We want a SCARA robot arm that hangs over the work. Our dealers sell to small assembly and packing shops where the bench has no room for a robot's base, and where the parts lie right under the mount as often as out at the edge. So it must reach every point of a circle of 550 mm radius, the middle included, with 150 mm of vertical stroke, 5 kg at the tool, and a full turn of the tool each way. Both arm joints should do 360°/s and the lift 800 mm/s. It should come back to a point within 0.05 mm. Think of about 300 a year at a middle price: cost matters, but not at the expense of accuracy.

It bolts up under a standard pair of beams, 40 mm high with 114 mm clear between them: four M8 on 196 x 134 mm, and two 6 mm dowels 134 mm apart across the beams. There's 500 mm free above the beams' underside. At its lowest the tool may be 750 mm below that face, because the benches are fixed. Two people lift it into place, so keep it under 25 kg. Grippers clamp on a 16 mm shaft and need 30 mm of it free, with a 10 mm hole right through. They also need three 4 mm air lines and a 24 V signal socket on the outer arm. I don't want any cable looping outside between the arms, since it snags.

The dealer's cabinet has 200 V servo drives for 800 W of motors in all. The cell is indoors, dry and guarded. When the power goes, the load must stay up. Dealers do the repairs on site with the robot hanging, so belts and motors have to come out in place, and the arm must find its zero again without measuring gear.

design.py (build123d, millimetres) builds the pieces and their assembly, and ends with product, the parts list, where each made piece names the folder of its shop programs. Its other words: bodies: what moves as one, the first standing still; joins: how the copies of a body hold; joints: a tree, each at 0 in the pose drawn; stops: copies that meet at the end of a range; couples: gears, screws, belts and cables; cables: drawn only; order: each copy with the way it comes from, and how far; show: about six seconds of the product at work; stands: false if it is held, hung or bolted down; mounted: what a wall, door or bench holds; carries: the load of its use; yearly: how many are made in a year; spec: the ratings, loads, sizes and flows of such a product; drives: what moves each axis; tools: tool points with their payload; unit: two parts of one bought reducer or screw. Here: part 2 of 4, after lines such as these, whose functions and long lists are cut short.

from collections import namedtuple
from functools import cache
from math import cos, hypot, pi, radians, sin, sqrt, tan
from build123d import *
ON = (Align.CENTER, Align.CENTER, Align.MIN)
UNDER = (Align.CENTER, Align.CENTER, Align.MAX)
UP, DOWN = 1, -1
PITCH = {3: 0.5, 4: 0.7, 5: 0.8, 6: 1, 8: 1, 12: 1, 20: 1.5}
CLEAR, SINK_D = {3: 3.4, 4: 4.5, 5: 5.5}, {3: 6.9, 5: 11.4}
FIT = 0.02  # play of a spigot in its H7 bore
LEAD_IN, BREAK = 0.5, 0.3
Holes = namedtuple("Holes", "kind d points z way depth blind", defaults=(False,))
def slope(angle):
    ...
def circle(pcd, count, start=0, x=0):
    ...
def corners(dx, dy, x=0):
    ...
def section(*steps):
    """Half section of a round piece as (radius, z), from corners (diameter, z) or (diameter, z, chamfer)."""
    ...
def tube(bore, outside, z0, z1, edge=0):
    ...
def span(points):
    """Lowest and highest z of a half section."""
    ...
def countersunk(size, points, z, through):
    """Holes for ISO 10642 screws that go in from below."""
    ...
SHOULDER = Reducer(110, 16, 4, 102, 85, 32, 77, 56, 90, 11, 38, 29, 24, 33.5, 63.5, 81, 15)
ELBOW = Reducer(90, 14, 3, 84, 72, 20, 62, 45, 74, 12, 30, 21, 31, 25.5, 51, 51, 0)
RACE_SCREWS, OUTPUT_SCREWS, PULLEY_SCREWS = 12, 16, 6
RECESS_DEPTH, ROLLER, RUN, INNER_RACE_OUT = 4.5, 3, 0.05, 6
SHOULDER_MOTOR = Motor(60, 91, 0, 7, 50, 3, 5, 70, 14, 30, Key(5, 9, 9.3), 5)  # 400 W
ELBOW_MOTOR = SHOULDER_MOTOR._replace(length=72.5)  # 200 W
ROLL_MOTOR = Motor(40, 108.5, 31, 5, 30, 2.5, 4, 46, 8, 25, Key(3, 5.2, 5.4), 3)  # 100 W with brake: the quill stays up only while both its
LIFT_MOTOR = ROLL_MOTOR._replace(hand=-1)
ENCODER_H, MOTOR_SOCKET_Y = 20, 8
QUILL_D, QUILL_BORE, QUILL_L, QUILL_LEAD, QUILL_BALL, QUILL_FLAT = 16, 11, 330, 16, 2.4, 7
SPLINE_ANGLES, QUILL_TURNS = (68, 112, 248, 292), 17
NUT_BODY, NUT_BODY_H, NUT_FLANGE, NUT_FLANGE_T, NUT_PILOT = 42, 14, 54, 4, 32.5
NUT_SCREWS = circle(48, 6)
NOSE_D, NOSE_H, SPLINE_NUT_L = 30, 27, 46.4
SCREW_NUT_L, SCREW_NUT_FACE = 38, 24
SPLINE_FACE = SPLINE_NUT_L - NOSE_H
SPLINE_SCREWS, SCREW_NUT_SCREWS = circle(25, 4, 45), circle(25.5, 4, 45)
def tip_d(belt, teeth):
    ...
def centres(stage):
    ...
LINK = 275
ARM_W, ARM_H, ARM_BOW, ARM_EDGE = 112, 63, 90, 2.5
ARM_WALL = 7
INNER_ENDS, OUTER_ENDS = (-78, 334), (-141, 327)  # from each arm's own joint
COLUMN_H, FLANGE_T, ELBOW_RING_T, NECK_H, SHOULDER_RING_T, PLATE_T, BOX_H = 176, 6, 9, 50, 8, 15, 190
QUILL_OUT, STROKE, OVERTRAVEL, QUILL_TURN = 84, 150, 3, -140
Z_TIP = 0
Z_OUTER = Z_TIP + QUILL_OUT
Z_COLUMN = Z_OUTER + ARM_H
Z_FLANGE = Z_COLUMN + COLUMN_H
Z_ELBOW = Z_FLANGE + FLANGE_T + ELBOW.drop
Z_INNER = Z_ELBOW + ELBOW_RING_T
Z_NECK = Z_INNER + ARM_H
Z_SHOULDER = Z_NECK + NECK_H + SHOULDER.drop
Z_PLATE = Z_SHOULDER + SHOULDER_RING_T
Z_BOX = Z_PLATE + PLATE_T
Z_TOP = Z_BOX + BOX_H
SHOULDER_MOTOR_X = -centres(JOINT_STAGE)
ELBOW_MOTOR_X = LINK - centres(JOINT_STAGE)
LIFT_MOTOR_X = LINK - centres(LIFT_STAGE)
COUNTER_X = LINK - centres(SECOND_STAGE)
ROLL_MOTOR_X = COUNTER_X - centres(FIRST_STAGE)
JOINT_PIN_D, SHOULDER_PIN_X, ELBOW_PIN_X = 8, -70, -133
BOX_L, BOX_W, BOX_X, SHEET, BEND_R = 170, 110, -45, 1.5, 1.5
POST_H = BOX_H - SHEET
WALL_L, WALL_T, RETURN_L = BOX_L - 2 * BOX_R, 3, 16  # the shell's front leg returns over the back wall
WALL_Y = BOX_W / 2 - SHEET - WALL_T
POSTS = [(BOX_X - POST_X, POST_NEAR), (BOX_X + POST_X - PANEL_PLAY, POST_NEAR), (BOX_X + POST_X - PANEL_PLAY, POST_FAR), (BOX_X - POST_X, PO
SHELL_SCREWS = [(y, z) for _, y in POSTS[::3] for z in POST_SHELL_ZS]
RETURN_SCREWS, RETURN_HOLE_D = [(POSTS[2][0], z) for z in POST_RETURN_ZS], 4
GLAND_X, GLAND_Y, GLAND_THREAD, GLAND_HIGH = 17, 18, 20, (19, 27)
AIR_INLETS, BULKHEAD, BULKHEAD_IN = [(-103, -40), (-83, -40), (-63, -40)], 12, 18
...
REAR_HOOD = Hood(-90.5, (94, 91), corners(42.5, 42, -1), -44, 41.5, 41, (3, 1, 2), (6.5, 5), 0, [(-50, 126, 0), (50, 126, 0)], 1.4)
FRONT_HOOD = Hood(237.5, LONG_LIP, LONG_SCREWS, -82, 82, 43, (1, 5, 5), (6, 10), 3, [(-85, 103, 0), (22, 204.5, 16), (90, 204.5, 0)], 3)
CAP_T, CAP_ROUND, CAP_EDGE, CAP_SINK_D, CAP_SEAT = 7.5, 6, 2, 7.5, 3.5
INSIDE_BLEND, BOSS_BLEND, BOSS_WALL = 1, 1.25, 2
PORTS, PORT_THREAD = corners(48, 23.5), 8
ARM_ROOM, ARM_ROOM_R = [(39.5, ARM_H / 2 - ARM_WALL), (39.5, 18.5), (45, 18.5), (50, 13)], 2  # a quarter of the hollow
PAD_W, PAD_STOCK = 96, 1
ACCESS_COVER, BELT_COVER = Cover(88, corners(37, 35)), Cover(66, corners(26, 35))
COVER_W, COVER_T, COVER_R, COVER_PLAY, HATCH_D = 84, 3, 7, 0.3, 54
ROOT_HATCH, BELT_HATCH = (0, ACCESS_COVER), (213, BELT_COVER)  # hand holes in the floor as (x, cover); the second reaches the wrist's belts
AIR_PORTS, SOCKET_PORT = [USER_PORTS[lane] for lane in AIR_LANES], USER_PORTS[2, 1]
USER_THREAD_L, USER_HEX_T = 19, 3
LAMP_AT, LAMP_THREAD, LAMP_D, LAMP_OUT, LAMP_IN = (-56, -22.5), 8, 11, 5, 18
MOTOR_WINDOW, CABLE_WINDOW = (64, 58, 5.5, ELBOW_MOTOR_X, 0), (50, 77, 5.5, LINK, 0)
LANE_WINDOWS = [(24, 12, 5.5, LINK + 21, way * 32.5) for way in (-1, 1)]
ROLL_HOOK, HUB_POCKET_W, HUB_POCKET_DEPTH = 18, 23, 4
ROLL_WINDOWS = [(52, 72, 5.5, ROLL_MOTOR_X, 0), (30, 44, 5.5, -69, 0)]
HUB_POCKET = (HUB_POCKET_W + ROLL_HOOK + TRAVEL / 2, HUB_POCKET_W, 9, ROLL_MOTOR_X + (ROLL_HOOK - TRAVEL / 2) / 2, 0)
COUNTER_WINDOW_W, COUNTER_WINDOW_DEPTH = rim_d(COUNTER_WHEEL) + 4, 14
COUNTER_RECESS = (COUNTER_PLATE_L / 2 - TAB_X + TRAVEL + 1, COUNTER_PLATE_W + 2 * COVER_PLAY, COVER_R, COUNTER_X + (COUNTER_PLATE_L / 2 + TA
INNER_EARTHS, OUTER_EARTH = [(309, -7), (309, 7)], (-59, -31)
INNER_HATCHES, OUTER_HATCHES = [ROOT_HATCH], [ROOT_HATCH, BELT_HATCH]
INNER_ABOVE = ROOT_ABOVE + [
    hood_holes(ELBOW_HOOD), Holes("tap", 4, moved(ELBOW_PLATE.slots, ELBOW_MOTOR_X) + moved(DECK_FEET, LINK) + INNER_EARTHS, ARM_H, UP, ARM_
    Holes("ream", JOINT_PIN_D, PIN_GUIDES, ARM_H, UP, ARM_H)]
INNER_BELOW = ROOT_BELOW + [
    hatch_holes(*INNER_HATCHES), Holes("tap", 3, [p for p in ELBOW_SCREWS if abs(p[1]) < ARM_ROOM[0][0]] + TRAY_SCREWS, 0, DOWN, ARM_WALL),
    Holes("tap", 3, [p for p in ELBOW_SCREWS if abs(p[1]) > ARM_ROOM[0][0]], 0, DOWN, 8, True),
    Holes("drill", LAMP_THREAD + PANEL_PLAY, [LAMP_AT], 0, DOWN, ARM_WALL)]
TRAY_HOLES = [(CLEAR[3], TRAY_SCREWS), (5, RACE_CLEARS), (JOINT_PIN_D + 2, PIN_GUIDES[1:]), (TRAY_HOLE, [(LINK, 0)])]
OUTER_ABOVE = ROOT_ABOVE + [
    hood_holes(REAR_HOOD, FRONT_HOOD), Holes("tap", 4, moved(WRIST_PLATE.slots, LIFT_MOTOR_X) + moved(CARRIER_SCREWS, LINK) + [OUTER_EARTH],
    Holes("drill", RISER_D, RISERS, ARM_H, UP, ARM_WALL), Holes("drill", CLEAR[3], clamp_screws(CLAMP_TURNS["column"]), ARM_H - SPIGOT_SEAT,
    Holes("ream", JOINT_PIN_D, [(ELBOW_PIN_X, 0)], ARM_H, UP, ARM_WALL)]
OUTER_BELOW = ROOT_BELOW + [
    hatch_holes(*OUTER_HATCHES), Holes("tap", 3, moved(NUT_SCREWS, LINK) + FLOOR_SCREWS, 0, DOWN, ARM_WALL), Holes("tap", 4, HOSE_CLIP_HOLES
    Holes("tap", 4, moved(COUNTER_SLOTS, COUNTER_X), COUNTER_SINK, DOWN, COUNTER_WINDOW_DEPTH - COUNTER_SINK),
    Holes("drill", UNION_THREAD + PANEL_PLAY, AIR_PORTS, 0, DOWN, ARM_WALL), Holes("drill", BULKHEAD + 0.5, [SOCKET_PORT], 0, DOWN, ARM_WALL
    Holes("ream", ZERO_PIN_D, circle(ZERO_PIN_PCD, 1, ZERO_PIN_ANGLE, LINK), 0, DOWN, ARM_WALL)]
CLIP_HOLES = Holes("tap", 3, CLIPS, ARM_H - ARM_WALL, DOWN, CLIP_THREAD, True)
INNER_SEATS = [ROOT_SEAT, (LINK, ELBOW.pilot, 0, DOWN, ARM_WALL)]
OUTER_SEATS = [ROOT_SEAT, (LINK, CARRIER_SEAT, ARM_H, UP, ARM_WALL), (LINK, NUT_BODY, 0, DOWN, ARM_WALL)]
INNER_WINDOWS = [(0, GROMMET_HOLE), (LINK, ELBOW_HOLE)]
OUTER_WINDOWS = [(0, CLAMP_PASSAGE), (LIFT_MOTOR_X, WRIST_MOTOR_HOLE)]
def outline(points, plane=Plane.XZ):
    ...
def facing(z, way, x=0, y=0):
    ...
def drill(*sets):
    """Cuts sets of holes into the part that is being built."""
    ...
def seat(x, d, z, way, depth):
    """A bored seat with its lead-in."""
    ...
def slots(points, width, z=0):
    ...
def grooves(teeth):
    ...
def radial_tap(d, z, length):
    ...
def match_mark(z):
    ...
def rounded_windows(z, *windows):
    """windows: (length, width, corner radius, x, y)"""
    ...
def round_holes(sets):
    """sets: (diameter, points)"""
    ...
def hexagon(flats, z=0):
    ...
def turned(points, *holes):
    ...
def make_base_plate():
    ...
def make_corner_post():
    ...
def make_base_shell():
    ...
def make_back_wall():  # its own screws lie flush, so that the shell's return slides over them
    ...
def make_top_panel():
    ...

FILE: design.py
def make_motor_stand():
    with BuildPart() as part:
        Box(STAND_L, STAND_FOOT_W, STAND_FOOT_T, align=ON)
        Box(STAND_L, STAND_W, STAND_H, align=ON)
        Box(STAND_L, STAND_GAP, STAND_H - STAND_DECK, align=ON, mode=Mode.SUBTRACT)
        seat(0, SHOULDER_MOTOR.pilot, STAND_H, UP, STAND_DECK)
        drill(STAND_HOLES)
        extrude(slots(STAND_SLOTS, CLEAR[5]), STAND_FOOT_T, mode=Mode.SUBTRACT)
    return part.part


def make_cable_anchor():
    with BuildPart() as part:
        with BuildSketch():
            with Locations((0, sum(ANCHOR_Y) / 2)):
                RectangleRounded(ANCHOR_W, ANCHOR_Y[1] - ANCHOR_Y[0], ANCHOR_R)
            add(round_holes(ANCHOR_HOLES), mode=Mode.SUBTRACT)
        extrude(amount=SHEET)
    return part.part


def make_encoder_board():
    with BuildPart() as part:
        with BuildSketch():
            RectangleRounded(BOARD_L, BOARD_W, BOARD_R)
            with Locations(*BOARD_HOLES):
                Circle(BOARD_HOLE_D / 2, mode=Mode.SUBTRACT)
        extrude(amount=BOARD_T)
    return part.part


# ================================================================ joints

def make_shoulder_ring():
    return turned(SHOULDER_RING, SHOULDER_RING_HOLES)


def make_elbow_ring():
    return turned(ELBOW_RING, ELBOW_RING_HOLES)


def make_neck():
    return turned(NECK, *NECK_HOLES, *FOOT_HOLES)


def make_elbow_flange():
    with BuildPart() as part:
        revolve(outline(ELBOW_FLANGE), Axis.Z)
        drill(*FLANGE_HOLES)
        extrude(match_mark(0), FLANGE_T, dir=(0, 0, 1), mode=Mode.SUBTRACT)
    return part.part


def make_column():
    with BuildPart() as part:
        revolve(outline(COLUMN), Axis.Z)
        drill(*HEAD_HOLES, *FOOT_HOLES)
        extrude(match_mark(COLUMN_H), MARK_L, dir=(0, 0, -1), mode=Mode.SUBTRACT)
    return part.part


def make_shoulder_sleeve():
    return turned(SHOULDER_TUBE)


def flared(points, way, radius):
    """A turned piece whose bore is rounded out at the end that looks toward way."""
    with BuildPart() as part:
        revolve(outline(points), Axis.Z)
        fillet(part.edges().filter_by(GeomType.CIRCLE).group_by(Axis.Z)[-1 if way == UP else 0].sort_by(SortBy.RADIUS)[0], radius)
    return part.part


def make_elbow_sleeve():
    return flared(ELBOW_TUBE, DOWN, SLEEVE_FLARE)


def make_sleeve_mouth():
    return flared(SLEEVE_MOUTH, UP, MOUTH_FLARE)


# ================================================================ arms, caps and hoods

def arm_outline(inset=0, edge=ARM_EDGE):
    high = ARM_H / 2 - inset
    wide = ARM_W / 2 - ARM_BOW + sqrt((ARM_BOW - inset) ** 2 - high**2)
    with BuildSketch() as sketch:
        with BuildLine():
            for way in (-1, 1):
                Line((-wide, way * high), (wide, way * high))
                ThreePointArc((way * wide, -high), (way * (ARM_W / 2 - inset), 0), (way * wide, high))
        make_face()
        if edge:
            fillet(sketch.vertices(), edge)
    return sketch.sketch


def arm_section(stock=0):
    """With stock, the section as it is extruded."""
    half = ARM_ROOM + [(y, -z) for y, z in ARM_ROOM[::-1]]
    with BuildSketch() as room:
        add(outline((half + [(-y, -z) for y, z in half])[::-1], Plane.XY))
        fillet(room.vertices(), ARM_ROOM_R)
    with BuildSketch() as sketch:
        add(arm_outline())
        if stock:
            Rectangle(PAD_W, ARM_H + 2 * stock)
        add(room.sketch, mode=Mode.SUBTRACT)
    return sketch.sketch


def cover_recess(x, cover):
    return cover.length + 2 * COVER_PLAY, COVER_W + 2 * COVER_PLAY, COVER_R, x, 0


def arm_beam(ends, seats, windows, hatches, holes):
    with BuildPart() as part:
        extrude(Plane((ends[0], 0, ARM_H / 2), x_dir=(0, 1, 0), z_dir=(1, 0, 0)) * arm_section(), ends[1] - ends[0], dir=(1, 0, 0))
        for x, way in zip(ends, (-1, 1)):
            with Locations(*[Plane((x, y, ARM_H / 2 + z), z_dir=(way, 0, 0)) for y, z in PORTS]):
                Cylinder(3 / 2, PORT_THREAD, align=UNDER, mode=Mode.SUBTRACT)
                Cylinder((3 - PITCH[3]) / 2, PORT_THREAD + 3 * PITCH[3], align=UNDER, mode=Mode.SUBTRACT)
        for x, cover in hatches:
            extrude(rounded_windows(0, cover_recess(x, cover)), COVER_T, mode=Mode.SUBTRACT)
            with Locations((x, 0)):
                Cylinder(HATCH_D / 2, ARM_WALL, align=ON, mode=Mode.SUBTRACT)
        for x, d in windows:
            with Locations((x, 0, ARM_H)):
                Cylinder(d / 2, ARM_WALL, align=UNDER, mode=Mode.SUBTRACT)
        for bore in seats:
            seat(*bore)
        drill(*holes)
    return part.part


def make_inner_arm():
    with BuildPart() as part:
        add(arm_beam(INNER_ENDS, INNER_SEATS, INNER_WINDOWS, INNER_HATCHES, INNER_ABOVE + INNER_BELOW))
        extrude(rounded_windows(ARM_H, MOTOR_WINDOW, CABLE_WINDOW, *LANE_WINDOWS), -ARM_WALL - ARM_ROOM_R, mode=Mode.SUBTRACT)
    return part.part


def make_outer_arm():
    with BuildPart() as part:
        add(arm_beam(OUTER_ENDS, OUTER_SEATS, OUTER_WINDOWS, OUTER_HATCHES, [*OUTER_ABOVE, *OUTER_BELOW, CLIP_HOLES]))
        extrude(rounded_windows(ARM_H, *ROLL_WINDOWS), -ARM_WALL, mode=Mode.SUBTRACT)
        extrude(rounded_windows(ARM_WALL, HUB_POCKET), -HUB_POCKET_DEPTH, mode=Mode.SUBTRACT)
        extrude(rounded_windows(0, COUNTER_RECESS), COUNTER_SINK, mode=Mode.SUBTRACT)
        extrude(slots([(COUNTER_X, 0)], COUNTER_WINDOW_W), COUNTER_WINDOW_DEPTH, mode=Mode.SUBTRACT)
    return part.part


def cover_plate(cover):
    with BuildPart() as part:
        with BuildSketch():
            RectangleRounded(cover.length, COVER_W, COVER_R)
        extrude(amount=COVER_T)
        drill(*countersunk(3, cover.screws, 0, COVER_T))
    return part.part


def make_access_cover():
    return cover_plate(ACCESS_COVER)


def make_belt_cover():
    return cover_plate(BELT_COVER)


def make_harness_tray():
    with BuildPart() as part:
        with BuildSketch(Plane.YZ.offset(TRAY_X[0])):
            with Locations((0, TRAY_H)):
                RectangleRounded(TRAY_W, 2 * TRAY_H, BEND_R + SHEET)
                RectangleRounded(TRAY_W - 2 * SHEET, 2 * (TRAY_H - SHEET), BEND_R, mode=Mode.SUBTRACT)
            Rectangle(TRAY_W, TRAY_H, align=(Align.CENTER, Align.MIN), mode=Mode.INTERSECT)
        extrude(amount=TRAY_X[1] - TRAY_X[0])
        extrude(round_holes(TRAY_HOLES), SHEET, mode=Mode.SUBTRACT)
        with BuildSketch(Plane.XZ):
            with Locations(*TIE_SLOTS):
                SlotOverall(*TIE_SLOT)
        extrude(amount=TRAY_W / 2, both=True, mode=Mode.SUBTRACT)
    return part.part


def make_coupling_deck():
    with BuildPart() as part:
        with BuildSketch() as deck:
            add(outline(DECK, Plane.XY))
            fillet(deck.vertices(), DECK_R)
            add(round_holes(DECK_HOLES), mode=Mode.SUBTRACT)
            for size, place in DECK_WINDOWS:
                with Locations(place):
                    Rectangle(*size, mode=Mode.SUBTRACT)
        extrude(amount=DECK_T)
    return part.part


def cap_form(wall=0):
    with BuildPart() as part:
        extrude(arm_outline(wall, 0), CAP_T - wall, dir=(0, 0, 1), taper=DRAFT)
        fillet(part.edges().group_by(Axis.Z)[-1].filter_by(GeomType.LINE, reverse=True), CAP_ROUND - wall)
    return part.part


@cache
def cap_outside():
    with BuildPart() as part:
        add(cap_form())
        fillet([e for e in part.edges() if abs(e.center().Y) > ARM_H / 2 - 1 and e.bounding_box().max.Z > 1], CAP_EDGE)
        with Locations(*[(x, y, CAP_SEAT) for x, y in PORTS]):
            Cone(CAP_SINK_D / 2, CAP_SINK_D / 2 + CAP_T * slope(DRAFT), CAP_T, align=ON, mode=Mode.SUBTRACT)
        fillet(part.edges().filter_by_position(Axis.Z, CAP_SEAT - 0.01, CAP_SEAT + 0.01).filter_by(GeomType.CIRCLE), LIP_BLEND)
        drill(Holes("drill", CLEAR[3], PORTS, CAP_SEAT, UP, CAP_SEAT))
    return part.part


@cache
def cap_room():
    with BuildPart() as part:
        with BuildSketch() as room:
            add(arm_outline(HOOD_WALL, 0))
            with Locations(*PORTS):
                Circle(CAP_SINK_D / 2 + BOSS_WALL, mode=Mode.SUBTRACT)
            fillet(room.vertices(), BOSS_BLEND)
        extrude(amount=CAP_T - HOOD_WALL, dir=(0, 0, 1), taper=DRAFT)
        fillet(part.edges().group_by(Axis.Z)[-1], INSIDE_BLEND)
        add(cap_form(HOOD_WALL), mode=Mode.INTERSECT)
    return part.part


def make_end_cap():
    with BuildPart() as part:
        add(cap_outside())
        add(cap_room(), mode=Mode.SUBTRACT)
    return part.part


def bowed(rear, front, half, bow):
    with BuildSketch() as sketch:
        with BuildLine():
            Polyline((front, half), (rear, half), (rear, -half), (front, -half))
            if bow:
                SagittaArc((front, half), (front, -half), bow)
            else:
                Line((front, half), (front, -half))
        make_face()
    return sketch.sketch


def hood_height(hood):
    return max(z for _, z, _ in hood.roof)


def hood_form(hood, wall=0):
    """The drafted body under its roof line, with rounded edges and a groove at each screw; with wall, the room inside."""
    high = hood_height(hood) + 5
    rear, front, side = (slope(angle) for angle in hood.drafts)
    with BuildPart() as part:
        extrude(bowed(hood.rear - 30, hood.front - wall, hood.half + 1, hood.bow), high * hypot(1, front), dir=(-front, 0, 1))
        split(bisect_by=Plane((hood.rear + wall, 0, 0), z_dir=(1, 0, -rear)))
        for way in (-1, 1):
            split(bisect_by=Plane((0, way * (hood.half - wall), 0), z_dir=(0, -way, -side)))
        if hood.knee:
            z, lean, blend = hood.knee
            for way in (-1, 1):
                across = Plane((0, way * (hood.half - z * side), z), z_dir=(0, -way, -slope(lean)))
                split(bisect_by=across.offset(wall))
            fillet(part.edges().filter_by(Axis.X).filter_by_position(Axis.Z, z - HOOD_WALL, z + HOOD_WALL), blend - wall)
        for way, radius in zip((-1, 1), hood.rounds):
            fillet([e for e in part.edges() if e.bounding_box().size.Z > high / 2 and way * e.center().X > 0], radius - wall)
        with BuildSketch(Plane.XZ) as roof:
            Polygon((hood.roof[0][0], -10), (hood.roof[-1][0], -10), *[(x, z) for x, z, _ in hood.roof[::-1]], align=None)
            for x, z, radius in hood.roof:
                if radius:
                    fillet(roof.vertices().sort_by_distance((x, z, 0))[0], radius)
            if wall:
                offset(amount=-wall, kind=Kind.INTERSECTION)
        extrude(amount=hood.half + 5, both=True, mode=Mode.INTERSECT)
        top = [e for f in part.faces() if f.bounding_box().min.Z > 1 and abs(f.center().Y) < 1 for e in f.edges()]
        fillet([e for e in top if top.count(e) == 1], HOOD_EDGE - wall)
        for x, y in [] if wall and hood is REAR_HOOD else hood.screws:  # the rear hood's shallow grooves are taken out of its wall
            for z in (0, high / 2, high):
                with BuildSketch(Plane((x, y, z - 1), x_dir=(0, y, 0), z_dir=(0, 0, 1))):
                    Circle(SCALLOP_D / 2 + wall + z * slope(hood.scallop))
            loft(mode=Mode.SUBTRACT)
            creases = [e for e in part.edges(Select.NEW) if e.bounding_box().max.Z > 1]
            if wall and creases:
                fillet(creases, INSIDE_BLEND)
    return part.part


def hood_outside(hood):
    with BuildPart() as part:
        with BuildSketch() as lip:
            add(bowed(-hood.lip[0] / 2, hood.lip[0] / 2, hood.lip[1] / 2, hood.bow))
            if hood is REAR_HOOD:  # clears the column's foot
                with Locations((-hood.x, 0)):
                    Circle(COLUMN_FOOT_D / 2 + 0.5, mode=Mode.SUBTRACT)
            fillet(lip.vertices(), LIP_R)
        extrude(amount=LIP_T, taper=DRAFT)
        add(hood_form(hood))
        ledge = part.faces().filter_by(Plane.XY).filter_by_position(Axis.Z, LIP_T - 0.1, LIP_T + 0.1)[0]
        fillet(ledge.inner_wires()[0].edges(), LIP_BLEND)
        drill(Holes("drill", CLEAR[3], hood.screws, LIP_T, UP, LIP_T))
    return part.part


def hood_shell(hood):
    with BuildPart() as part:
        add(hood_outside(hood))
        add(hood_form(hood, HOOD_WALL), mode=Mode.SUBTRACT)
    return part.part


def make_elbow_hood():
    return hood_shell(ELBOW_HOOD)


def make_rear_hood():
    return hood_shell(REAR_HOOD)


def make_front_hood():
    return hood_shell(FRONT_HOOD)


# ================================================================ belt drives, all

def motor_plate_holes(plate):
    return Holes("tap", plate.motor.screw, circle(plate.motor.pcd, 4, 45), MOTOR_PLATE_T, UP, MOTOR_PLATE_T)


def motor_plate(plate):
    with BuildPart() as part:
        with BuildSketch():
            RectangleRounded(plate.length, plate.width, MOTOR_PLATE_R)
            add(slots(plate.slots, CLEAR[4]), mode=Mode.SUBTRACT)
        extrude(amount=MOTOR_PLATE_T)
        seat(0, plate.motor.pilot, MOTOR_PLATE_T, UP, MOTOR_PLATE_T)
        drill(motor_plate_holes(plate))
    return part.part


def make_elbow_motor_plate():
    return motor_plate(ELBOW_PLATE)


def make_wrist_motor_plate():
    return motor_plate(WRIST_PLATE)


def pulley(points, rings, *holes):
    with BuildPart() as part:
        revolve(outline(points), Axis.Z)
        for teeth in rings:
            extrude(grooves(teeth), teeth.belt.face, dir=(0, 0, 1), mode=Mode.SUBTRACT)
        drill(*holes)
    return part.part


def keyed_pulley(points, teeth, key, hub, set_screw, screw_z=SET_SCREW_Z):
    low, high = span(points)
    with BuildPart() as part:
        add(pulley(points, [teeth]))
        with Locations((0, 0, high)):
            Box(key.keyway, key.w, high - low, align=(Align.MIN, Align.CENTER, Align.MAX), mode=Mode.SUBTRACT)
        radial_tap(set_screw, screw_z, hub / 2)
    return part.part


def make_motor_pulley():
    return keyed_pulley(MOTOR_PULLEY, MOTOR_TEETH, SHOULDER_MOTOR.key, LARGE_HUB, LARGE_SET_SCREW)


def make_roll_pinion():
    return keyed_pulley(ROLL_PINION, PINION_TEETH, ROLL_MOTOR.key, SMALL_HUB, SMALL_SET_SCREW, PINION_SCREW_Z)


def make_lift_pulley():
    return keyed_pulley(LIFT_PULLEY, LIFT_TEETH, LIFT_MOTOR.key, SMALL_HUB, SMALL_SET_SCREW)


def end_flange(teeth, motor):
    return turned(end_flange_section(teeth, motor), *countersunk(motor.end_screw, [(0, 0)], -END_FLANGE_T, END_FLANGE_T + spigot_height(teeth, motor)))


def make_motor_flange():
    return end_flange(MOTOR_TEETH, SHOULDER_MOTOR)


def make_pinion_flange():
    return turned(PINION_FLANGE)


def make_lift_flange():
    return end_flange(LIFT_TEETH, LIFT_MOTOR)

def make_shoulder_pulley():
    return pulley(SHOULDER_PULLEY, [SHOULDER_TEETH], SHOULDER_PULLEY_HOLES)


def make_elbow_pulley():
    return pulley(ELBOW_PULLEY, [ELBOW_TEETH], ELBOW_PULLEY_HOLES)


def make_spline_pulley():
    return pulley(SPLINE_PULLEY, [SPLINE_TEETH], SPLINE_PULLEY_HOLES, ZERO_PIN_HOLE)


def make_nut_pulley():
    return pulley(NUT_PULLEY, [NUT_TEETH], NUT_PULLEY_HOLES)


def make_counter_pulley():
    return pulley(COUNTER_PULLEY, [COUNTER_PINION, COUNTER_WHEEL], COUNTER_HOLES)


def make_counter_flange():
    return turned(COUNTER_FLANGE)


WHEEL_FLANGE_HOLES = [(CLEAR[3], WHEEL_SCREWS), (COUNTER_POCKET, [(0, 0)])]


def make_wheel_flange():
    with BuildPart() as part:
        with BuildSketch():
            Circle(rim_d(COUNTER_WHEEL) / 2)
            add(round_holes(WHEEL_FLANGE_HOLES), mode=Mode.SUBTRACT)
        extrude(amount=SHEET)
    return part.part


def make_jack_block():
    with BuildPart() as part:
        Box(JACK, JACK_L, JACK, align=ON)
        drill(*countersunk(3, JACK_SCREWS, 0, JACK))
        with Locations(Plane((0, 0, JACK / 2), z_dir=(1, 0, 0))):
            Cylinder(CLEAR[4] / 2, JACK, mode=Mode.SUBTRACT)
    return part.part


def make_counter_plate():
    t = COUNTER_PLATE_T
    with BuildPart() as part:
        with BuildSketch():
            RectangleRounded(COUNTER_PLATE_L, COUNTER_PLATE_W, COVER_R)
            add(slots(COUNTER_SLOTS, CLEAR[4]), mode=Mode.SUBTRACT)
            add(round_holes([(CLEAR[4], AXLE_SCREWS)]), mode=Mode.SUBTRACT)
        extrude(amount=t)
        with BuildSketch(Plane.XZ):
            with Locations((0, -TAB_DROP)):
                RectangleRounded(-2 * TAB_X, 2 * (TAB_DROP + t), TAB_R + t)
                RectangleRounded(-2 * (TAB_X + t), 2 * TAB_DROP, TAB_R, mode=Mode.SUBTRACT)
            with Locations((TAB_X, t)):
                Rectangle(-TAB_X - COUNTER_PLATE_L / 2, TAB_DROP + t, align=(Align.MIN, Align.MAX), mode=Mode.INTERSECT)
        extrude(amount=TAB_W / 2, both=True)
        with Locations(Plane((TAB_X, 0, TAB_HOLE_Z), z_dir=(1, 0, 0))):
            Cylinder(4 / 2, t, align=ON, mode=Mode.SUBTRACT)
    return part.part


def make_counter_axle():
    return turned(AXLE, *AXLE_HOLES)


def make_bearing_spacer():
    return turned(BEARING_SPACER)


def make_nut_carrier():
    return turned(CARRIER, *CARRIER_HOLES)


def make_stop_collar():
    with BuildPart() as part:
        revolve(outline(COLLAR), Axis.Z)
        radial_tap(4, COLLAR_T / 2, COLLAR_D / 2)
    return part.part


@cache
def make_belt(stage):
    """The belt's back, from the driver at the origin along +x; its teeth are left off"""
    belt, span = stage.belt, centres(stage)
    with BuildPart() as part:
        for more, mode in ((belt.back, Mode.ADD), (0, Mode.SUBTRACT)):
            near, far = (tip_d(belt, teeth) / 2 + more for teeth in (stage.driver, stage.driven))
            lean = Vector((near - far) / span, sqrt(1 - ((far - near) / span) ** 2))
            a, b = lean * near, Vector(span, 0) + lean * far
            with BuildSketch(Plane.XY.offset((belt.face - belt.width) / 2)):
                with BuildLine():
                    Line(a, b)
                    ThreePointArc(b, (span + far, 0), (b.X, -b.Y))
                    Line((b.X, -b.Y), (a.X, -a.Y))
                    ThreePointArc((a.X, -a.Y), (-near, 0), a)
                make_face()
            extrude(amount=belt.width, dir=(0, 0, 1), mode=mode)
    return part.part


# ================================================================ bought units

def output_holes(r):
    return Holes("tap", r.screw, output_screws(r), -r.drop, DOWN, 2 * r.screw + 2, True)


def input_holes(r):
    return Holes("drill", 3, circle(r.pulley_pcd, PULLEY_SCREWS), r.top, UP, 10, True)


def make_outer_race(r):
    bore, mid = r.output + 2 * RUN, -r.race / 2
    return turned(section((bore, -r.race), (r.d, -r.race, LEAD_IN), (r.d, 0, LEAD_IN), (bore, 0), (bore, mid + ROLLER), (bore + 2 * ROLLER, mid), (bore, mid - ROLLER)), ring_holes(r, r.race)._replace(z=0))


def make_crossed_rollers(r):
    d, mid = r.output + 2 * RUN, -r.race / 2
    return turned(section((d, mid - ROLLER), (d + 2 * ROLLER, mid), (d, mid + ROLLER), (d - 2 * ROLLER, mid)))


def make_flexspline(r):
    low = RECESS_DEPTH + 2 - r.drop
    return turned(section((r.flexspline - 1.2, low), (r.flexspline, low), (r.flexspline, 0), (r.pilot - FIT, 0), (r.pilot - FIT, 1), (r.flexspline - 1.2, 1)))


def make_input_cover(r):
    bore = r.shaft + 2 * RUN
    return turned(section((r.flexspline, 1), (r.pilot - FIT, 1), (r.pilot - FIT, r.pilot_h, LEAD_IN), (bore, r.pilot_h), (bore, 3), (r.flexspline, 3)))


def make_circular_spline(r):
    mid, floor, teeth, joint = -r.race / 2, RECESS_DEPTH - r.drop, r.flexspline + 0.4, -r.race - INNER_RACE_OUT
    seam = [(r.output, joint - BREAK), (r.output - 2 * BREAK, joint), (r.output, joint + BREAK)] * (joint > -r.drop)  # where it meets the bearing's inner race
    return turned(section(
        (r.recess, -r.drop, BREAK), (r.output, -r.drop, BREAK), *seam, (r.output, mid - ROLLER), (r.output - 2 * ROLLER, mid), (r.output, mid + ROLLER), (r.output, -0.5),
        (teeth + 2, -0.5), (teeth + 2, floor + 10), (teeth, floor + 10), (teeth, floor + 1.5), (r.shaft + 2 * RUN, floor + 1.5), (r.shaft + 2 * RUN, floor), (r.recess, floor)), output_holes(r))


def make_wave_generator(r):
    low, cam = RECESS_DEPTH + 0.5 - r.drop, r.flexspline - 1.4
    shaft = r.shaft - FIT
    return turned(section(
        (r.bore, low), (shaft, low), (shaft, low + 1 + RUN), (shaft + 6, low + 1 + RUN), (shaft + 6, low + 2), (cam, low + 2), (cam, low + 9), (shaft + 6, low + 9), (shaft + 6, 3 - RUN),
        (shaft, 3 - RUN), (shaft, r.top, BREAK), (r.bore, r.top)), input_holes(r))


def plug_nose(plug, play=0):
    with BuildSketch() as sketch:
        Rectangle(plug.x + 2 * play, plug.y + 2 * play)
        with Locations((plug.code, -plug.y / 2)):
            Rectangle(KEYWAY - 2 * play, 2 * (KEYWAY - play), mode=Mode.SUBTRACT)
    return sketch.sketch


@cache
def socket_pocket(plug):
    with BuildPart() as part:
        extrude(plug_nose(plug, PLUG_PLAY), -NOSE_L - 2 * PLUG_PLAY)
        with Locations((0, 0, -2)):
            Box(4, plug.y / 2 + SOCKET_WALL, 3, align=(Align.CENTER, Align.MIN, Align.MAX))
    return part.part


def barb(face, z, way=1):
    return [(way * face, z - 0.05), (way * (face + 0.6), z - 0.05), (way * face, z - 2.8)]


@cache
def make_plug(plug):
    with BuildPart() as part:
        Box(plug.x + 2 * GRIP_WALL, plug.y + 2 * GRIP_WALL, GRIP_L, align=ON)
        extrude(plug_nose(plug), -NOSE_L)
        extrude(outline(barb(plug.y / 2, -2), Plane.YZ), 1.8, both=True)
    return part.part


def add_socket(mouth, plug):
    with Locations(mouth):
        Box(*socket_size(plug), SOCKET_L, align=UNDER)
        add(socket_pocket(plug), mode=Mode.SUBTRACT)


def make_panel_socket(plug):
    """Its collar lies on the deck, and two barbs catch under it."""
    x, y = socket_size(plug)
    with BuildPart() as part:
        with Locations((0, 0, -SOCKET_OUT)):
            Box(x, y + 2, SOCKET_WALL, align=ON)
        for way in (-1, 1):
            extrude(outline(barb(x / 2, -SOCKET_OUT - DECK_T, way)), 1.8, both=True)
        add_socket(Plane.XY, plug)
    return part.part


def motor_sockets(m):
    """Mouths of the power and encoder sockets, which look down."""
    return [Plane(((m.frame + socket_size(plug)[1]) / 2, m.hand * y, m.length - down), x_dir=(0, 1, 0), z_dir=(0, 0, -1))
            for plug, y, down in ((POWER_PLUG, MOTOR_SOCKET_Y, m.brake + ENCODER_H + 14), (ENCODER_PLUG, -MOTOR_SOCKET_Y, 16))]


def motor_frame(m, z):
    with BuildSketch(Plane.XY.offset(z)) as sketch:
        Rectangle(m.frame, m.frame)
        with Locations(*corners(m.frame / 2, m.frame / 2)):
            RectangleRounded(0.36 * m.frame, 0.36 * m.frame, m.screw, mode=Mode.SUBTRACT)
        with Locations(*circle(m.pcd, 4, 45)):
            Circle(m.screw + 0.5, mode=Mode.SUBTRACT)
    return sketch.sketch


def make_stator(m):
    top = m.length - m.brake - ENCODER_H
    with BuildPart() as part:
        with BuildSketch():
            RectangleRounded(m.frame, m.frame, m.screw - 1)
        extrude(amount=m.flange)
        extrude(motor_frame(m, m.flange), top - m.flange)
        revolve(outline(section((0, -m.pilot_h), (m.pilot - FIT, -m.pilot_h, BREAK), (m.pilot - FIT, 0), (0, 0))), Axis.Z)
        revolve(outline(rotor_section(m, top, RUN)), Axis.Z, mode=Mode.SUBTRACT)
        drill(Holes("drill", CLEAR[m.screw], circle(m.pcd, 4, 45), 0, DOWN, m.flange))
        add_socket(motor_sockets(m)[0], POWER_PLUG)
    return part.part


def rotor_section(m, top, play=0):
    shaft, magnets, low, high = m.shaft - FIT / 2 + 2 * play, m.frame / 2 + 2 * play, m.flange + 3 - play, m.length - m.brake - ENCODER_H - 8 + play
    return section((0, -m.shaft_l), (shaft, -m.shaft_l, LEAD_IN), (shaft, low), (magnets, low), (magnets, high), (shaft, high), (shaft, top), (0, top))


def shaft_hole(m):
    return Holes("tap", m.end_screw, [(0, 0)], -m.shaft_l, DOWN, m.end_screw + 3, True)


def make_rotor(m):
    with BuildPart() as part:
        revolve(outline(rotor_section(m, m.length - ENCODER_H + 6)), Axis.Z)
        with Locations((0, 0, HUB_TOP)):
            Box(m.key.top, m.key.w - FIT, m.shaft_l - 8, align=(Align.MIN, Align.CENTER, Align.MAX))
        drill(shaft_hole(m))
    return part.part


def make_brake(m):
    low = m.length - m.brake - ENCODER_H
    with BuildPart() as part:
        extrude(motor_frame(m, low), m.brake)
        drill(Holes("drill", m.shaft + 1, [(0, 0)], low, DOWN, m.brake))
    return part.part


def make_encoder(m):
    low = m.length - ENCODER_H
    with BuildPart() as part:
        extrude(motor_frame(m, low), ENCODER_H)
        drill(Holes("drill", m.shaft + 1, [(0, 0)], low, DOWN, 7))
        add_socket(motor_sockets(m)[1], ENCODER_PLUG)
    return part.part


def nut_race(play=0):
    d = NUT_PILOT - FIT + 2 * play
    return [(d, 1 - play), (d + 3, 1 - play), (d + 3, 9 + play), (d, 9 + play)]


@cache
def make_nut_ring():
    bore = NUT_PILOT - FIT + 2 * RUN
    return turned(section((bore, -NUT_FLANGE_T), (NUT_FLANGE, -NUT_FLANGE_T, BREAK), (NUT_FLANGE, 0), (NUT_BODY - FIT, 0), (NUT_BODY - FIT, NUT_BODY_H, LEAD_IN), (bore, NUT_BODY_H), *nut_race(RUN)[::-1]),
                  Holes("drill", CLEAR[3], NUT_SCREWS, 0, UP, NUT_FLANGE_T))


def nut_holes(points, face):
    return Holes("tap", 3, points, face, UP, 8, True)


def quill_nut(length, face, points):
    bore, pilot = QUILL_D + RUN, NUT_PILOT - FIT
    return turned(section((bore, face - length, BREAK), (NOSE_D, face - length, LEAD_IN), (NOSE_D, -NUT_FLANGE_T), (pilot, -NUT_FLANGE_T), *nut_race(), (pilot, face, BREAK), (bore, face, LEAD_IN)), nut_holes(points, face))


def spline_rows(d, z):
    with BuildSketch(Plane.XY.offset(z)) as sketch:
        with Locations(*[p for angle in SPLINE_ANGLES for p in circle(QUILL_D + 0.6, 1, angle)]):
            Circle(d / 2)
    return sketch.sketch


def make_screw_nut():
    return quill_nut(SCREW_NUT_L, SCREW_NUT_FACE, SCREW_NUT_SCREWS)


def make_spline_nut():
    with BuildPart() as part:
        add(quill_nut(SPLINE_NUT_L, SPLINE_FACE, SPLINE_SCREWS))
        extrude(spline_rows(QUILL_BALL - RUN, 3 - NOSE_H), SPLINE_NUT_L - 6)  # four rows of balls
    return part.part


def make_quill():
    start = COLLAR_Z + COLLAR_T + 2
    with BuildPart(mode=Mode.PRIVATE) as thread:
        with BuildLine() as path:
            Helix(QUILL_LEAD, QUILL_LEAD, QUILL_D / 2 + 0.45, center=(0, 0, start))
        with BuildSketch(Plane(path.line @ 0, z_dir=path.line % 0)):
            Circle(QUILL_BALL / 2)
        sweep(is_frenet=True)
    with BuildPart() as part:
        revolve(outline(tube(QUILL_BORE, QUILL_D - FIT, 0, QUILL_L, LEAD_IN)), Axis.Z)
        extrude(spline_rows(QUILL_BALL, 0), QUILL_L, mode=Mode.SUBTRACT)
        for k in range(QUILL_TURNS):
            add(Pos(0, 0, k * QUILL_LEAD) * thread.part, mode=Mode.SUBTRACT)
        with Locations((QUILL_FLAT, 0, COLLAR_Z + COLLAR_T / 2)):
            Box(2, QUILL_D, COLLAR_T - 2, align=(Align.MIN, Align.CENTER, Align.CENTER), mode=Mode.SUBTRACT)
        revolve(outline(tube(QUILL_WAIST, QUILL_D, UPPER_COLLAR_Z, UPPER_COLLAR_Z + CLAMP_COLLAR_T)), Axis.Z, mode=Mode.SUBTRACT)
    return part.part


def pinch_seat(x, y, z):
    """Where the head of a clamp's M4 screw bears; it looks toward +y."""
    return Plane((x, y, z), z_dir=(0, 1, 0))


def pinch_hole(head_seat):
    with Locations(head_seat):
        Cylinder(7.4 / 2, CLAMP_D / 2, align=ON, mode=Mode.SUBTRACT)
        Cylinder(CLEAR[4] / 2, head_seat.origin.Y, align=UNDER, mode=Mode.SUBTRACT)


COLLAR_PINCH, CLAMP_PINCH = pinch_seat(CLAMP_COLLAR_SCREW, 4, CLAMP_COLLAR_T / 2), pinch_seat(CLAMP_SCREW_R, 6, CLAMP_H / 2)
CLAMP_HOLES = Holes("tap", 3, clamp_screws(), 0, DOWN, 9, True)


def make_collar_half():
    with BuildPart() as part:
        revolve(outline(tube(QUILL_WAIST, CLAMP_COLLAR_D, 0, CLAMP_COLLAR_T)), Axis.Z)
        split(bisect_by=pinch_seat(0, SLIT / 2, 0))
        pinch_hole(COLLAR_PINCH)
        with Locations(pinch_seat(-CLAMP_COLLAR_SCREW, 0, CLAMP_COLLAR_T / 2)):
            Cylinder(4 / 2, CLAMP_COLLAR_D / 2, align=ON, mode=Mode.SUBTRACT)
    return part.part


def make_cable_clamp():
    with BuildPart() as part:
        revolve(outline(tube(CLAMP_BORE, CLAMP_D, 0, CLAMP_H, LEAD_IN)), Axis.Z)
        Box(CLAMP_D / 2, SLIT, CLAMP_H, align=(Align.MIN, Align.CENTER, Align.MIN), mode=Mode.SUBTRACT)
        pinch_hole(CLAMP_PINCH)
        with Locations(CLAMP_PINCH):
            Cylinder(4 / 2, CLAMP_D / 2, align=UNDER, mode=Mode.SUBTRACT)
        drill(CLAMP_HOLES)
    return part.part


def make_clamp_insert(spot, lanes, leads=()):
    """The earth wire runs down its middle; the cuts by which the lines are laid in are left off"""
    lines = [(EARTH_D, (0, 0))] + [(line_d(lane, side), spot(lane, side)) for lane in lanes for side in (-1, 1)] + [(CORE_D, lead) for lead in leads]
    with BuildPart() as part:
        Cylinder((CLAMP_BORE + CLAMP_SQUEEZE) / 2, CLAMP_H, align=ON)
        extrude(round_holes([(d - CLAMP_SQUEEZE, [place]) for d, place in lines]), CLAMP_H, mode=Mode.SUBTRACT)
    return part.part


def make_cable_tie():
    """Round a leg of the tray, whose inside is y = 0, and the lines outside it."""
    wide = SHEET + POWER_D
    with BuildPart() as part:
        with BuildSketch(Plane.YZ):
            with Locations((wide / 2, 0)):
                RectangleRounded(wide + 2 * TIE_T, TIE_H + 2 * TIE_T, TIE_T)
                Rectangle(wide, TIE_H, mode=Mode.SUBTRACT)
        extrude(amount=TIE_W / 2, both=True)
        with Locations((0, wide, 0)):
            Box(6, 4, 5, align=(Align.CENTER, Align.MIN, Align.CENTER))
    return part.part


def make_cable_clip():
    """Hangs from its base at z = 0, and its hook opens toward the base."""
    with BuildPart() as part:
        Box(CLIP_W, CLIP_W, CLIP_H, align=ON)
        with BuildSketch(Plane.YZ):
            with Locations((CLIP_OUT, CLIP_Z)):
                Circle(CLIP_W / 2)
                Circle(POWER_D / 2, mode=Mode.SUBTRACT)
                Rectangle(POWER_D - 1.6, CLIP_W, align=(Align.CENTER, Align.MAX), mode=Mode.SUBTRACT)
        extrude(amount=CLIP_W / 2, both=True)
        drill(Holes("drill", CLEAR[3], [(0, 0)], 0, DOWN, CLIP_H))
    return part.part


def make_gland(high, cable):
    with BuildPart() as part:
        revolve(outline(section((cable, -10), (GLAND_THREAD, -10, LEAD_IN), (GLAND_THREAD, high - 10), (25, high - 10), (25, high), (cable, high))), Axis.Z)
        fillet(part.edges().group_by(Axis.Z)[-1].sort_by(SortBy.RADIUS)[-1], min(7, (24 - cable) / 2))
        extrude(hexagon(24), 3.5)
        extrude(hexagon(24, high - 15), 7)
        Cylinder(cable / 2, 2 * high, mode=Mode.SUBTRACT)
    return part.part


@cache
def make_locknut(thread, flats, t):
    with BuildPart() as part:
        extrude(hexagon(flats), t)
        Cylinder(thread / 2, t, align=ON, mode=Mode.SUBTRACT)
    return part.part


@cache
def make_air_fitting():
    with BuildPart() as part:
        revolve(outline(section((4.1, -BULKHEAD_IN), (9, -BULKHEAD_IN), (9, -14), (BULKHEAD, -14, LEAD_IN), (BULKHEAD, 0), (9, 0), (9, 8.5), (13, 8.5), (13, 10.5, LEAD_IN), (4.1, 10.5))), Axis.Z)
        extrude(hexagon(14), 4)
        Cylinder(4.1 / 2, 4, align=ON, mode=Mode.SUBTRACT)
    return part.part


def make_air_union():
    with BuildPart() as part:
        revolve(outline(tube(4.1, UNION_THREAD, -UNION_DOWN, UNION_UP, LEAD_IN)), Axis.Z)
        extrude(hexagon(10), 3)
        Cylinder(4.1 / 2, 3, align=ON, mode=Mode.SUBTRACT)
    return part.part


def make_user_socket():
    """Goes through the floor from inside; its back takes the plug of the user line."""
    with BuildPart() as part:
        revolve(outline(section((0, 0), (BULKHEAD, 0), (BULKHEAD, -USER_THREAD_L, LEAD_IN), (10, -USER_THREAD_L), (10, 6 - USER_THREAD_L), (0, 6 - USER_THREAD_L))), Axis.Z)
        extrude(hexagon(14), USER_HEX_T)
        add_socket(Plane.XY.offset(USER_HEX_T + SOCKET_L), USER_PLUG)
    return part.part


def make_blanking_plug():
    grip = JOINT_PIN_D + 0.3
    return turned(section((0, 0), (6, 0), (6, -5), (grip, -5, LEAD_IN), (grip, 0), (JOINT_PIN_D + 3, 0), (JOINT_PIN_D + 3, 1, LEAD_IN), (0, 1)))


def make_lamp():
    with BuildPart() as part:
        Cylinder(LAMP_D / 2, LAMP_OUT, align=ON)
        fillet(part.edges().sort_by(Axis.Z)[-1], LAMP_OUT - 0.5)
        Cylinder(LAMP_THREAD / 2, LAMP_IN, align=UNDER)
    return part.part


def block_sockets():
    """Mouths on the plug block, whose back lies on z = 0: the shoulder's outlet below, the arms' in front, the inlet above."""
    level, inlet_level = (BLOCK_T - socket_size(plug)[1] / 2 for plug in (POWER_PLUG, TRUNK_PLUG))
    mouths = {axis: Plane((x, BLOCK_ROW, BLOCK_T)) for axis, x in BLOCK_OUTLETS.items()}
    return {**mouths, "shoulder": Plane((BLOCK_OUTLETS["shoulder"], -BLOCK_H / 2, level), x_dir=(1, 0, 0), z_dir=(0, -1, 0)),
            "inlet": Plane((BLOCK_INLET, BLOCK_H / 2, inlet_level), x_dir=(-1, 0, 0), z_dir=(0, 1, 0))}


BLOCK_HOLES = Holes("tap", 3, BLOCK_SCREWS, 0, DOWN, 8, True)
HOLDER_HOLES = Holes("drill", 3, [(0, -HOLDER_SCREW), (0, HOLDER_SCREW)], 0, DOWN, HOLDER_BACK - 0.5, True)


def make_plug_block():
    with BuildPart() as part:
        Box(BLOCK_L, BLOCK_H, BLOCK_T, align=ON)
        for name, mouth in block_sockets().items():
            with Locations(mouth):
                add(socket_pocket(POWER_CODED.get(name, TRUNK_PLUG)), mode=Mode.SUBTRACT)
        drill(BLOCK_HOLES)
    return part.part


def make_cell_holder():
    with BuildPart() as part:
        Box(HOLDER_W, HOLDER_L, HOLDER_BACK + CELL_D / 2 + 3, align=ON)
        with Locations(Plane((0, 0, HOLDER_BACK + CELL_D / 2), z_dir=(0, 1, 0))):
            Cylinder(CELL_D / 2, CELL_L, mode=Mode.SUBTRACT)
        drill(HOLDER_HOLES)
    return part.part


def make_cell():
    return turned(section((0, 0), (CELL_D, 0, 0.4), (CELL_D, CELL_L - 1.2, 0.4), (5, CELL_L - 1.2), (5, CELL_L), (0, CELL_L)))


def make_earth_lug(bent=False):
    tongue = LUG_BARREL - 2 if bent else LUG_BARREL + 3
    with BuildPart() as part:
        with BuildSketch():
            with Locations((tongue / 2, 0)):
                SlotCenterToCenter(tongue, 8)
            Circle(4.3 / 2, mode=Mode.SUBTRACT)
        extrude(amount=LUG_T)
        with Locations(Plane((LUG_BARREL - 0.5, 0, LUG_T)) if bent else Plane((LUG_BARREL, 0, 3 * LUG_T), z_dir=(1, 0, 0))):
            Cylinder(2, LUG_L, align=ON)
    return part.part


@cache
def make_grommet(bore, hole, wall, lip, lip_t):
    wide, low, high, edge = hole + 2 * lip, -lip_t, wall + lip_t, lip / 2
    return turned(section((bore, low), (wide, low, edge), (wide, 0), (hole, 0), (hole, wall), (wide, wall), (wide, high, edge), (bore, high)))


@cache
def make_hex_spacer(high):
    with BuildPart() as part:
        extrude(hexagon(7), high)
        Cylinder(4 / 2, 6, align=UNDER)
        drill(Holes("tap", 4, [(0, 0)], high, UP, 9, True))
    return part.part


def make_o_ring(bore, cord):
    with BuildPart() as part:
        Torus((bore + cord) / 2, cord / 2)
    return part.part


@cache
def make_ring(bore, outside, high, edge=0):
    return turned(tube(bore, outside, 0, high, edge))


def make_dowel():
    return turned(tube(0, DOWEL_D, 0, DOWEL_L, 0.4))


@cache
def make_screw(name):
    """ISO 4762, 7380, 7045, 10642, 4026 or a small-head socket screw, by its catalogue name."""
    standard, size = name.split(" M")
    d, length = (int(n) for n in size.split("x"))
    shank = [(0, -length), (d, -length, 0.12 * d)]
    if standard in ("ISO4762", "small-head socket screw"):
        head, key = {3: (5.5, 2.5), 4: (7, 3), 5: (8.5, 4)}[d] if standard == "ISO4762" else (1.5 * d, 2)
        top, steps = d, [(d, 0), (head, 0), (head, d, 0.1 * d)]
    elif standard == "ISO7380":
        top, key = 0.55 * d, {3: 2, 4: 2.5, 5: 3}[d]
        steps = [(d, 0), (1.9 * d, 0), (1.9 * d, 0.15 * top), (1.7 * d, 0.45 * top), (1.35 * d, 0.78 * top), (0.85 * d, top)]
    elif standard == "ISO7045":
        top, key = 0.8 * d, None
        steps = [(d, 0), (1.86 * d, 0), (1.86 * d, 0.45 * top), (1.55 * d, 0.78 * top), (1.1 * d, top)]
    elif standard == "ISO10642":
        top, key, steps = 0, {3: 2, 5: 3}[d], [(d, -0.62 * d), (2.24 * d, 0)]
    else:
        top, key, steps = 0, d / 2, [(d, 0)]
    with BuildPart() as part:
        revolve(outline(section(*shank, *steps, (0, top))), Axis.Z)
        if key:
            extrude(hexagon(key, top), -0.45 * d, mode=Mode.SUBTRACT)
        else:
            with BuildSketch(Plane.XY.offset(top)):  # cross recess
                Rectangle(d, d / 4)
                Rectangle(d / 4, d)
            extrude(amount=-0.45 * d, mode=Mode.SUBTRACT)
    return part.part


# ================================================================ places

REACH, WASHER_T = 2 * LINK, {4: 0.8, 5: 1}
AT_SHOULDER, AT_ELBOW = Pos(0, 0, Z_SHOULDER), Pos(LINK, 0, Z_ELBOW)
AT_INNER, AT_OUTER = Pos(0, 0, Z_INNER), Pos(LINK, 0, Z_OUTER)
AT_NECK, AT_COLUMN, AT_FLANGE = Pos(0, 0, Z_NECK), Pos(LINK, 0, Z_COLUMN), Pos(LINK, 0, Z_FLANGE)
AT_BOX = Pos(0, 0, Z_BOX)
AT_WALL = Plane((0, WALL_Y, Z_BOX), x_dir=(1, 0, 0), z_dir=(0, -1, 0)).location
AT_BOARD, AT_BLOCK, AT_HOLDER = AT_WALL * Pos(*BOARD_AT, STANDOFF_H - WALL_T), AT_WALL * Pos(*BLOCK_AT), AT_WALL * Pos(*HOLDER_AT)
AT_MOTOR = {
    "shoulder": Pos(SHOULDER_MOTOR_X, 0, Z_SHOULDER_MOTOR), "elbow": Pos(ELBOW_MOTOR_X, 0, Z_ELBOW_MOTOR),
    "lift": Pos(LINK + LIFT_MOTOR_X, 0, Z_LIFT_MOTOR) * Rot(0, 0, 180), "roll": Pos(LINK + ROLL_MOTOR_X, 0, Z_ROLL_MOTOR)}
MOTORS = {"shoulder": SHOULDER_MOTOR, "elbow": ELBOW_MOTOR, "lift": LIFT_MOTOR, "roll": ROLL_MOTOR}
AT_ANCHOR, AT_DECK, AT_TRAY = Pos(0, 0, Z_BOX + ANCHOR_H), Pos(LINK, 0, Z_NECK + DECK_H), Pos(0, 0, Z_INNER + ARM_WALL)
AT_INSERTS = [AT_ANCHOR * Pos(0, 0, SHEET), AT_DECK * Pos(0, 0, DECK_T), AT_COLUMN * Pos(0, 0, -SPIGOT_SEAT)]
AT_CLAMPS = [place * Rot(0, 0, turn) for place, turn in zip(AT_INSERTS, CLAMP_TURNS.values())]
AT_FLOOR, AT_ROOF = AT_OUTER * Pos(0, 0, ARM_WALL), AT_OUTER * facing(ARM_H - ARM_WALL, DOWN).location
AT_AXLE, AT_COUNTER = AT_OUTER * Pos(COUNTER_X, 0, COUNTER_SINK), facing(Z_COUNTER, DOWN, LINK + COUNTER_X).location
AT_BEARINGS, AT_JACK = AT_AXLE * Pos(0, 0, AXLE_SEAT), AT_OUTER * Pos(JACK_X, 0, -JACK)
AT_USER_SOCKET = AT_FLOOR * Pos(*SOCKET_PORT)
AT_USER_PLUG = AT_USER_SOCKET * Pos(0, 0, USER_HEX_T + SOCKET_L)
AT_SPLINE, AT_QUILL = (Pos(REACH, 0, z) * Rot(0, 0, QUILL_TURN) for z in (Z_OUTER, Z_TIP))
AT_SCREW_NUT, AT_NUT_PULLEY = facing(Z_SCREW_NUT, DOWN, REACH).location, Pos(REACH, 0, Z_SCREW_NUT - SCREW_NUT_FACE)
AT_CAPS = [arm * Plane((x, 0, ARM_H / 2), x_dir=(0, way, 0), z_dir=(way, 0, 0)).location for arm, ends in ((AT_INNER, INNER_ENDS), (AT_OUTER, OUTER_ENDS)) for x, way in zip(ends, (-1, 1))]
AT_HOODS = [(AT_INNER * Pos(ELBOW_HOOD.x, 0, ARM_H), ELBOW_HOOD), (AT_OUTER * Pos(REAR_HOOD.x, 0, ARM_H), REAR_HOOD), (AT_OUTER * Pos(FRONT_HOOD.x, 0, ARM_H), FRONT_HOOD)]
AT_SLEEVES = [AT_SHOULDER * Pos(0, 0, OUTPUT_SPIGOT_H - SHOULDER.drop), AT_ELBOW * Pos(0, 0, OUTPUT_SPIGOT_H - ELBOW.drop)]
MOTOR_PLUGS = {name: [AT_MOTOR[name] * mouth.location for mouth in motor_sockets(m)] for name, m in MOTORS.items()}
BLOCK_PLUGS = {name: AT_BLOCK * mouth.location for name, mouth in block_sockets().items()}
AT_COUPLINGS = {name: AT_DECK * Pos(*on_deck(c.lane, c.side), DECK_T + SOCKET_OUT) for name, c in COUPLINGS.items()}
AT_LUG = AT_INNER * Pos(*INNER_EARTHS[0], ARM_H) * Rot(0, 0, 225)
AT_BENT_LUGS = [AT_BOX * Pos(*EARTH_STUDS[0]) * Rot(0, 0, -90), AT_BOX * Pos(*EARTH_STUDS[1]) * Rot(0, 0, 90),
                AT_INNER * Pos(*INNER_EARTHS[1], ARM_H) * Rot(0, 0, -90), AT_OUTER * Pos(*OUTER_EARTH, ARM_H) * Rot(0, 0, 90)]
AT_END_FLANGES = {name: AT_MOTOR[name] * Pos(0, 0, teeth.z) for name, teeth in (("shoulder", MOTOR_TEETH), ("elbow", MOTOR_TEETH), ("lift", LIFT_TEETH))}
AT_COLLAR_HALVES = [AT_QUILL * Pos(0, 0, UPPER_COLLAR_Z) * Rot(0, 0, turn) for turn in (0, 180)]

def spots(frame, points, z, way=UP):
    return [frame * facing(z, way, x, y).location for x, y in points]


def radial(frame, r, z):
    return frame * Plane((r, 0, z), z_dir=(1, 0, 0)).location


# Screws that clamp metal are set with medium threadlocker; those of hoods and caps have a nylon patch, since threadlocker cracks ABS.
SCREWS = {
    "Post screw": "ISO4762 M4x20", "Top screw": "ISO7380 M4x10", "Wall screw": "ISO10642 M3x10", "Shell screw": "ISO7380 M3x12", "Unit screw": "ISO7380 M3x10",
    "Board screw": "ISO7380 M3x6", "Earth screw": "ISO7380 M4x6", "Anchor screw": "ISO4762 M4x10", "Stand screw": "ISO4762 M5x16",
    "Shoulder ring screw": "ISO4762 M4x35", "Neck screw": "ISO4762 M4x20", "Arm screw": "ISO4762 M5x16", "Elbow ring screw": "ISO4762 M3x30",
    "Flange screw": "ISO4762 M3x16", "Column screw": "ISO4762 M3x35", "Joint pulley screw": "ISO4762 M3x25", "Elbow pulley screw": "small-head socket screw M3x25",
    "Shoulder motor screw": "ISO4762 M5x16", "Elbow motor screw": "ISO4762 M5x12", "Wrist motor screw": "ISO4762 M4x10", "Plate screw": "ISO4762 M4x12",
    "Joint set screw": "ISO4026 M4x6", "Wrist set screw": "ISO4026 M3x4", "Collar set screw": "ISO4026 M4x10",
    "Axle screw": "ISO7380 M4x10", "Bearing screw": "ISO7380 M5x10", "Carrier screw": "ISO4762 M4x16", "Nut ring screw": "ISO4762 M3x10",
    "Spline pulley screw": "ISO4762 M3x12", "Nut pulley screw": "ISO4762 M3x16",
    "Motor flange screw": "ISO10642 M5x10", "Lift flange screw": "ISO10642 M3x8", "Wheel screw": "ISO7380 M3x8",
    "Counter screw": "ISO7380 M4x10", "Jack screw": "ISO4762 M4x25", "Floor screw": "ISO10642 M3x16", "Clip screw": "ISO7380 M3x16", "Collar screw": "ISO4762 M4x12",
    "Pinch screw": "ISO4762 M4x16", "Clamp screw": "ISO7380 M3x8", "Tray screw": "ISO7380 M3x8",
    "Cap screw": "ISO4762 M3x10", "Hood screw": "ISO7045 M3x10", "Cover screw": "ISO10642 M3x8"}


def screws(role, places):
    return [place * make_screw(SCREWS[role]) for place in places]


def end_screws(role, *motors):
    return screws(role, [AT_END_FLANGES[name] * facing(-END_FLANGE_T, DOWN).location for name in motors])


def on_both_sides(frame, x, y, z=0):
    return [frame * Pos(x, 0, z) * Rot(0, 0, turn) * Pos(0, y) for turn in (180, 0)]


def copies_of(piece, places):
    return [place * piece for place in places]


if __name__ == "__main__":
    motor_pulley, wrist_plate = make_motor_pulley(), make_wrist_motor_plate()
    washer_4, washer_5 = make_ring(4.3, 9, WASHER_T[4]), make_ring(5.3, 10, WASHER_T[5])
    plate_slots = [(AT_MOTOR["elbow"], ELBOW_PLATE.slots), (AT_MOTOR["lift"], WRIST_PLATE.slots), (AT_MOTOR["roll"], WRIST_PLATE.slots)]
    stand = Pos(SHOULDER_MOTOR_X, 0, Z_BOX)
    glands = [(GLAND_X, -GLAND_Y), (GLAND_X, GLAND_Y)]
    unions = [on_deck(*lane) for lane in AIR_LANES]
    belt_hatch = AT_OUTER * Pos(BELT_HATCH[0], 0)
    covers = [(AT_INNER, ACCESS_COVER), (AT_OUTER, ACCESS_COVER), (belt_hatch, BELT_COVER)]
    bearing_seats = [AT_BEARINGS, AT_BEARINGS * Pos(0, 0, BEARING_SPAN - BEARING_W)]
    assembly = Compound(children=[
        Pos(0, 0, Z_PLATE) * make_base_plate(),  # Base plate-1
        *copies_of(make_corner_post(), spots(AT_BOX, POSTS, 0)),  # Corner post
        *screws("Post screw", spots(Pos(0, 0, Z_PLATE), POSTS, PLATE_HOLES_BELOW[2].depth, DOWN)),  # Post screw
        AT_BOX * make_base_shell(),  # Base shell-1
        AT_WALL * Pos(0, 0, -WALL_T) * make_back_wall(),  # Back wall-1
        Pos(0, 0, Z_TOP - SHEET) * make_top_panel(),  # Top panel-1
        *screws("Top screw", spots(AT_BOX, POSTS, BOX_H)),  # Top screw
        *screws("Wall screw", spots(AT_WALL, WALL_POST_SCREWS, -WALL_T, DOWN)),  # Wall screw
        *screws("Shell screw", [Plane((BOX_X - BOX_L / 2, y, Z_BOX + z), z_dir=(-1, 0, 0)).location for y, z in SHELL_SCREWS]),  # Shell screw
        *screws("Shell screw", spots(AT_WALL, RETURN_SCREWS, -WALL_T - SHEET, DOWN)),  # Shell screw
        Pos(*glands[0], Z_TOP) * make_gland(GLAND_HIGH[0], SIGNAL_TRUNK_D),  # Signal gland-1
        Pos(*glands[1], Z_TOP) * make_gland(GLAND_HIGH[1], POWER_TRUNK_D),  # Power gland-1
        *copies_of(make_locknut(GLAND_THREAD, 24, 6), spots(AT_BOX, glands, POST_H, DOWN)),  # Gland nut
        *copies_of(make_air_fitting(), spots(AT_BOX, AIR_INLETS, BOX_H)),  # Air fitting
        AT_USER_SOCKET * make_user_socket(),  # User socket-1
        *copies_of(make_locknut(BULKHEAD, 14, 4), spots(AT_BOX, AIR_INLETS, POST_H, DOWN) + spots(AT_OUTER, [SOCKET_PORT], 0, DOWN)),  # Bulkhead nut
        *copies_of(make_ring(3, STANDOFF_D, STANDOFF_H), spots(AT_WALL, WALL_STANDOFFS, -WALL_T)),  # Standoff
        AT_BOARD * make_encoder_board(),  # Encoder board-1
        *screws("Board screw", spots(AT_BOARD, BOARD_HOLES, BOARD_T)),  # Board screw
        AT_BLOCK * make_plug_block(),  # Plug block-1
        AT_HOLDER * make_cell_holder(),  # Cell holder-1
        AT_HOLDER * Pos(0, -CELL_L / 2, HOLDER_BACK + CELL_D / 2) * Rot(-90, 0, 0) * make_cell(),  # Backup cell-1
        *screws("Unit screw", spots(AT_WALL, WALL_UNIT_SCREWS, -WALL_T, DOWN)),  # Unit screw
        BLOCK_PLUGS["inlet"] * make_plug(TRUNK_PLUG),  # Trunk plug-1
        *copies_of(make_plug(POWER_PLUG), [plugs[0] for plugs in MOTOR_PLUGS.values()]),  # Power plug
        *copies_of(make_plug(ENCODER_PLUG), [plugs[1] for plugs in MOTOR_PLUGS.values()]),  # Encoder plug
        BLOCK_PLUGS["shoulder"] * make_plug(POWER_CODED["shoulder"]),  # Shoulder power plug-1
        BLOCK_PLUGS["elbow"] * make_plug(POWER_CODED["elbow"]),  # Elbow power plug-1
        *copies_of(make_plug(POWER_CODED["lift"]), [AT_COUPLINGS["Lift power"], BLOCK_PLUGS["lift"]]),  # Lift power plug
        *copies_of(make_plug(POWER_CODED["roll"]), [AT_COUPLINGS["Roll power"], BLOCK_PLUGS["roll"]]),  # Roll power plug
        AT_COUPLINGS["Lift signal"] * make_plug(ENCODER_CODED["lift"]),  # Lift signal plug-1
        AT_COUPLINGS["Roll signal"] * make_plug(ENCODER_CODED["roll"]),  # Roll signal plug-1
        *copies_of(make_plug(USER_PLUG), [AT_COUPLINGS["User line"], AT_USER_PLUG]),  # User line plug
        AT_COUPLINGS["Lift power"] * make_panel_socket(POWER_CODED["lift"]),  # Lift power socket-1
        AT_COUPLINGS["Roll power"] * make_panel_socket(POWER_CODED["roll"]),  # Roll power socket-1
        AT_COUPLINGS["Lift signal"] * make_panel_socket(ENCODER_CODED["lift"]),  # Lift signal socket-1
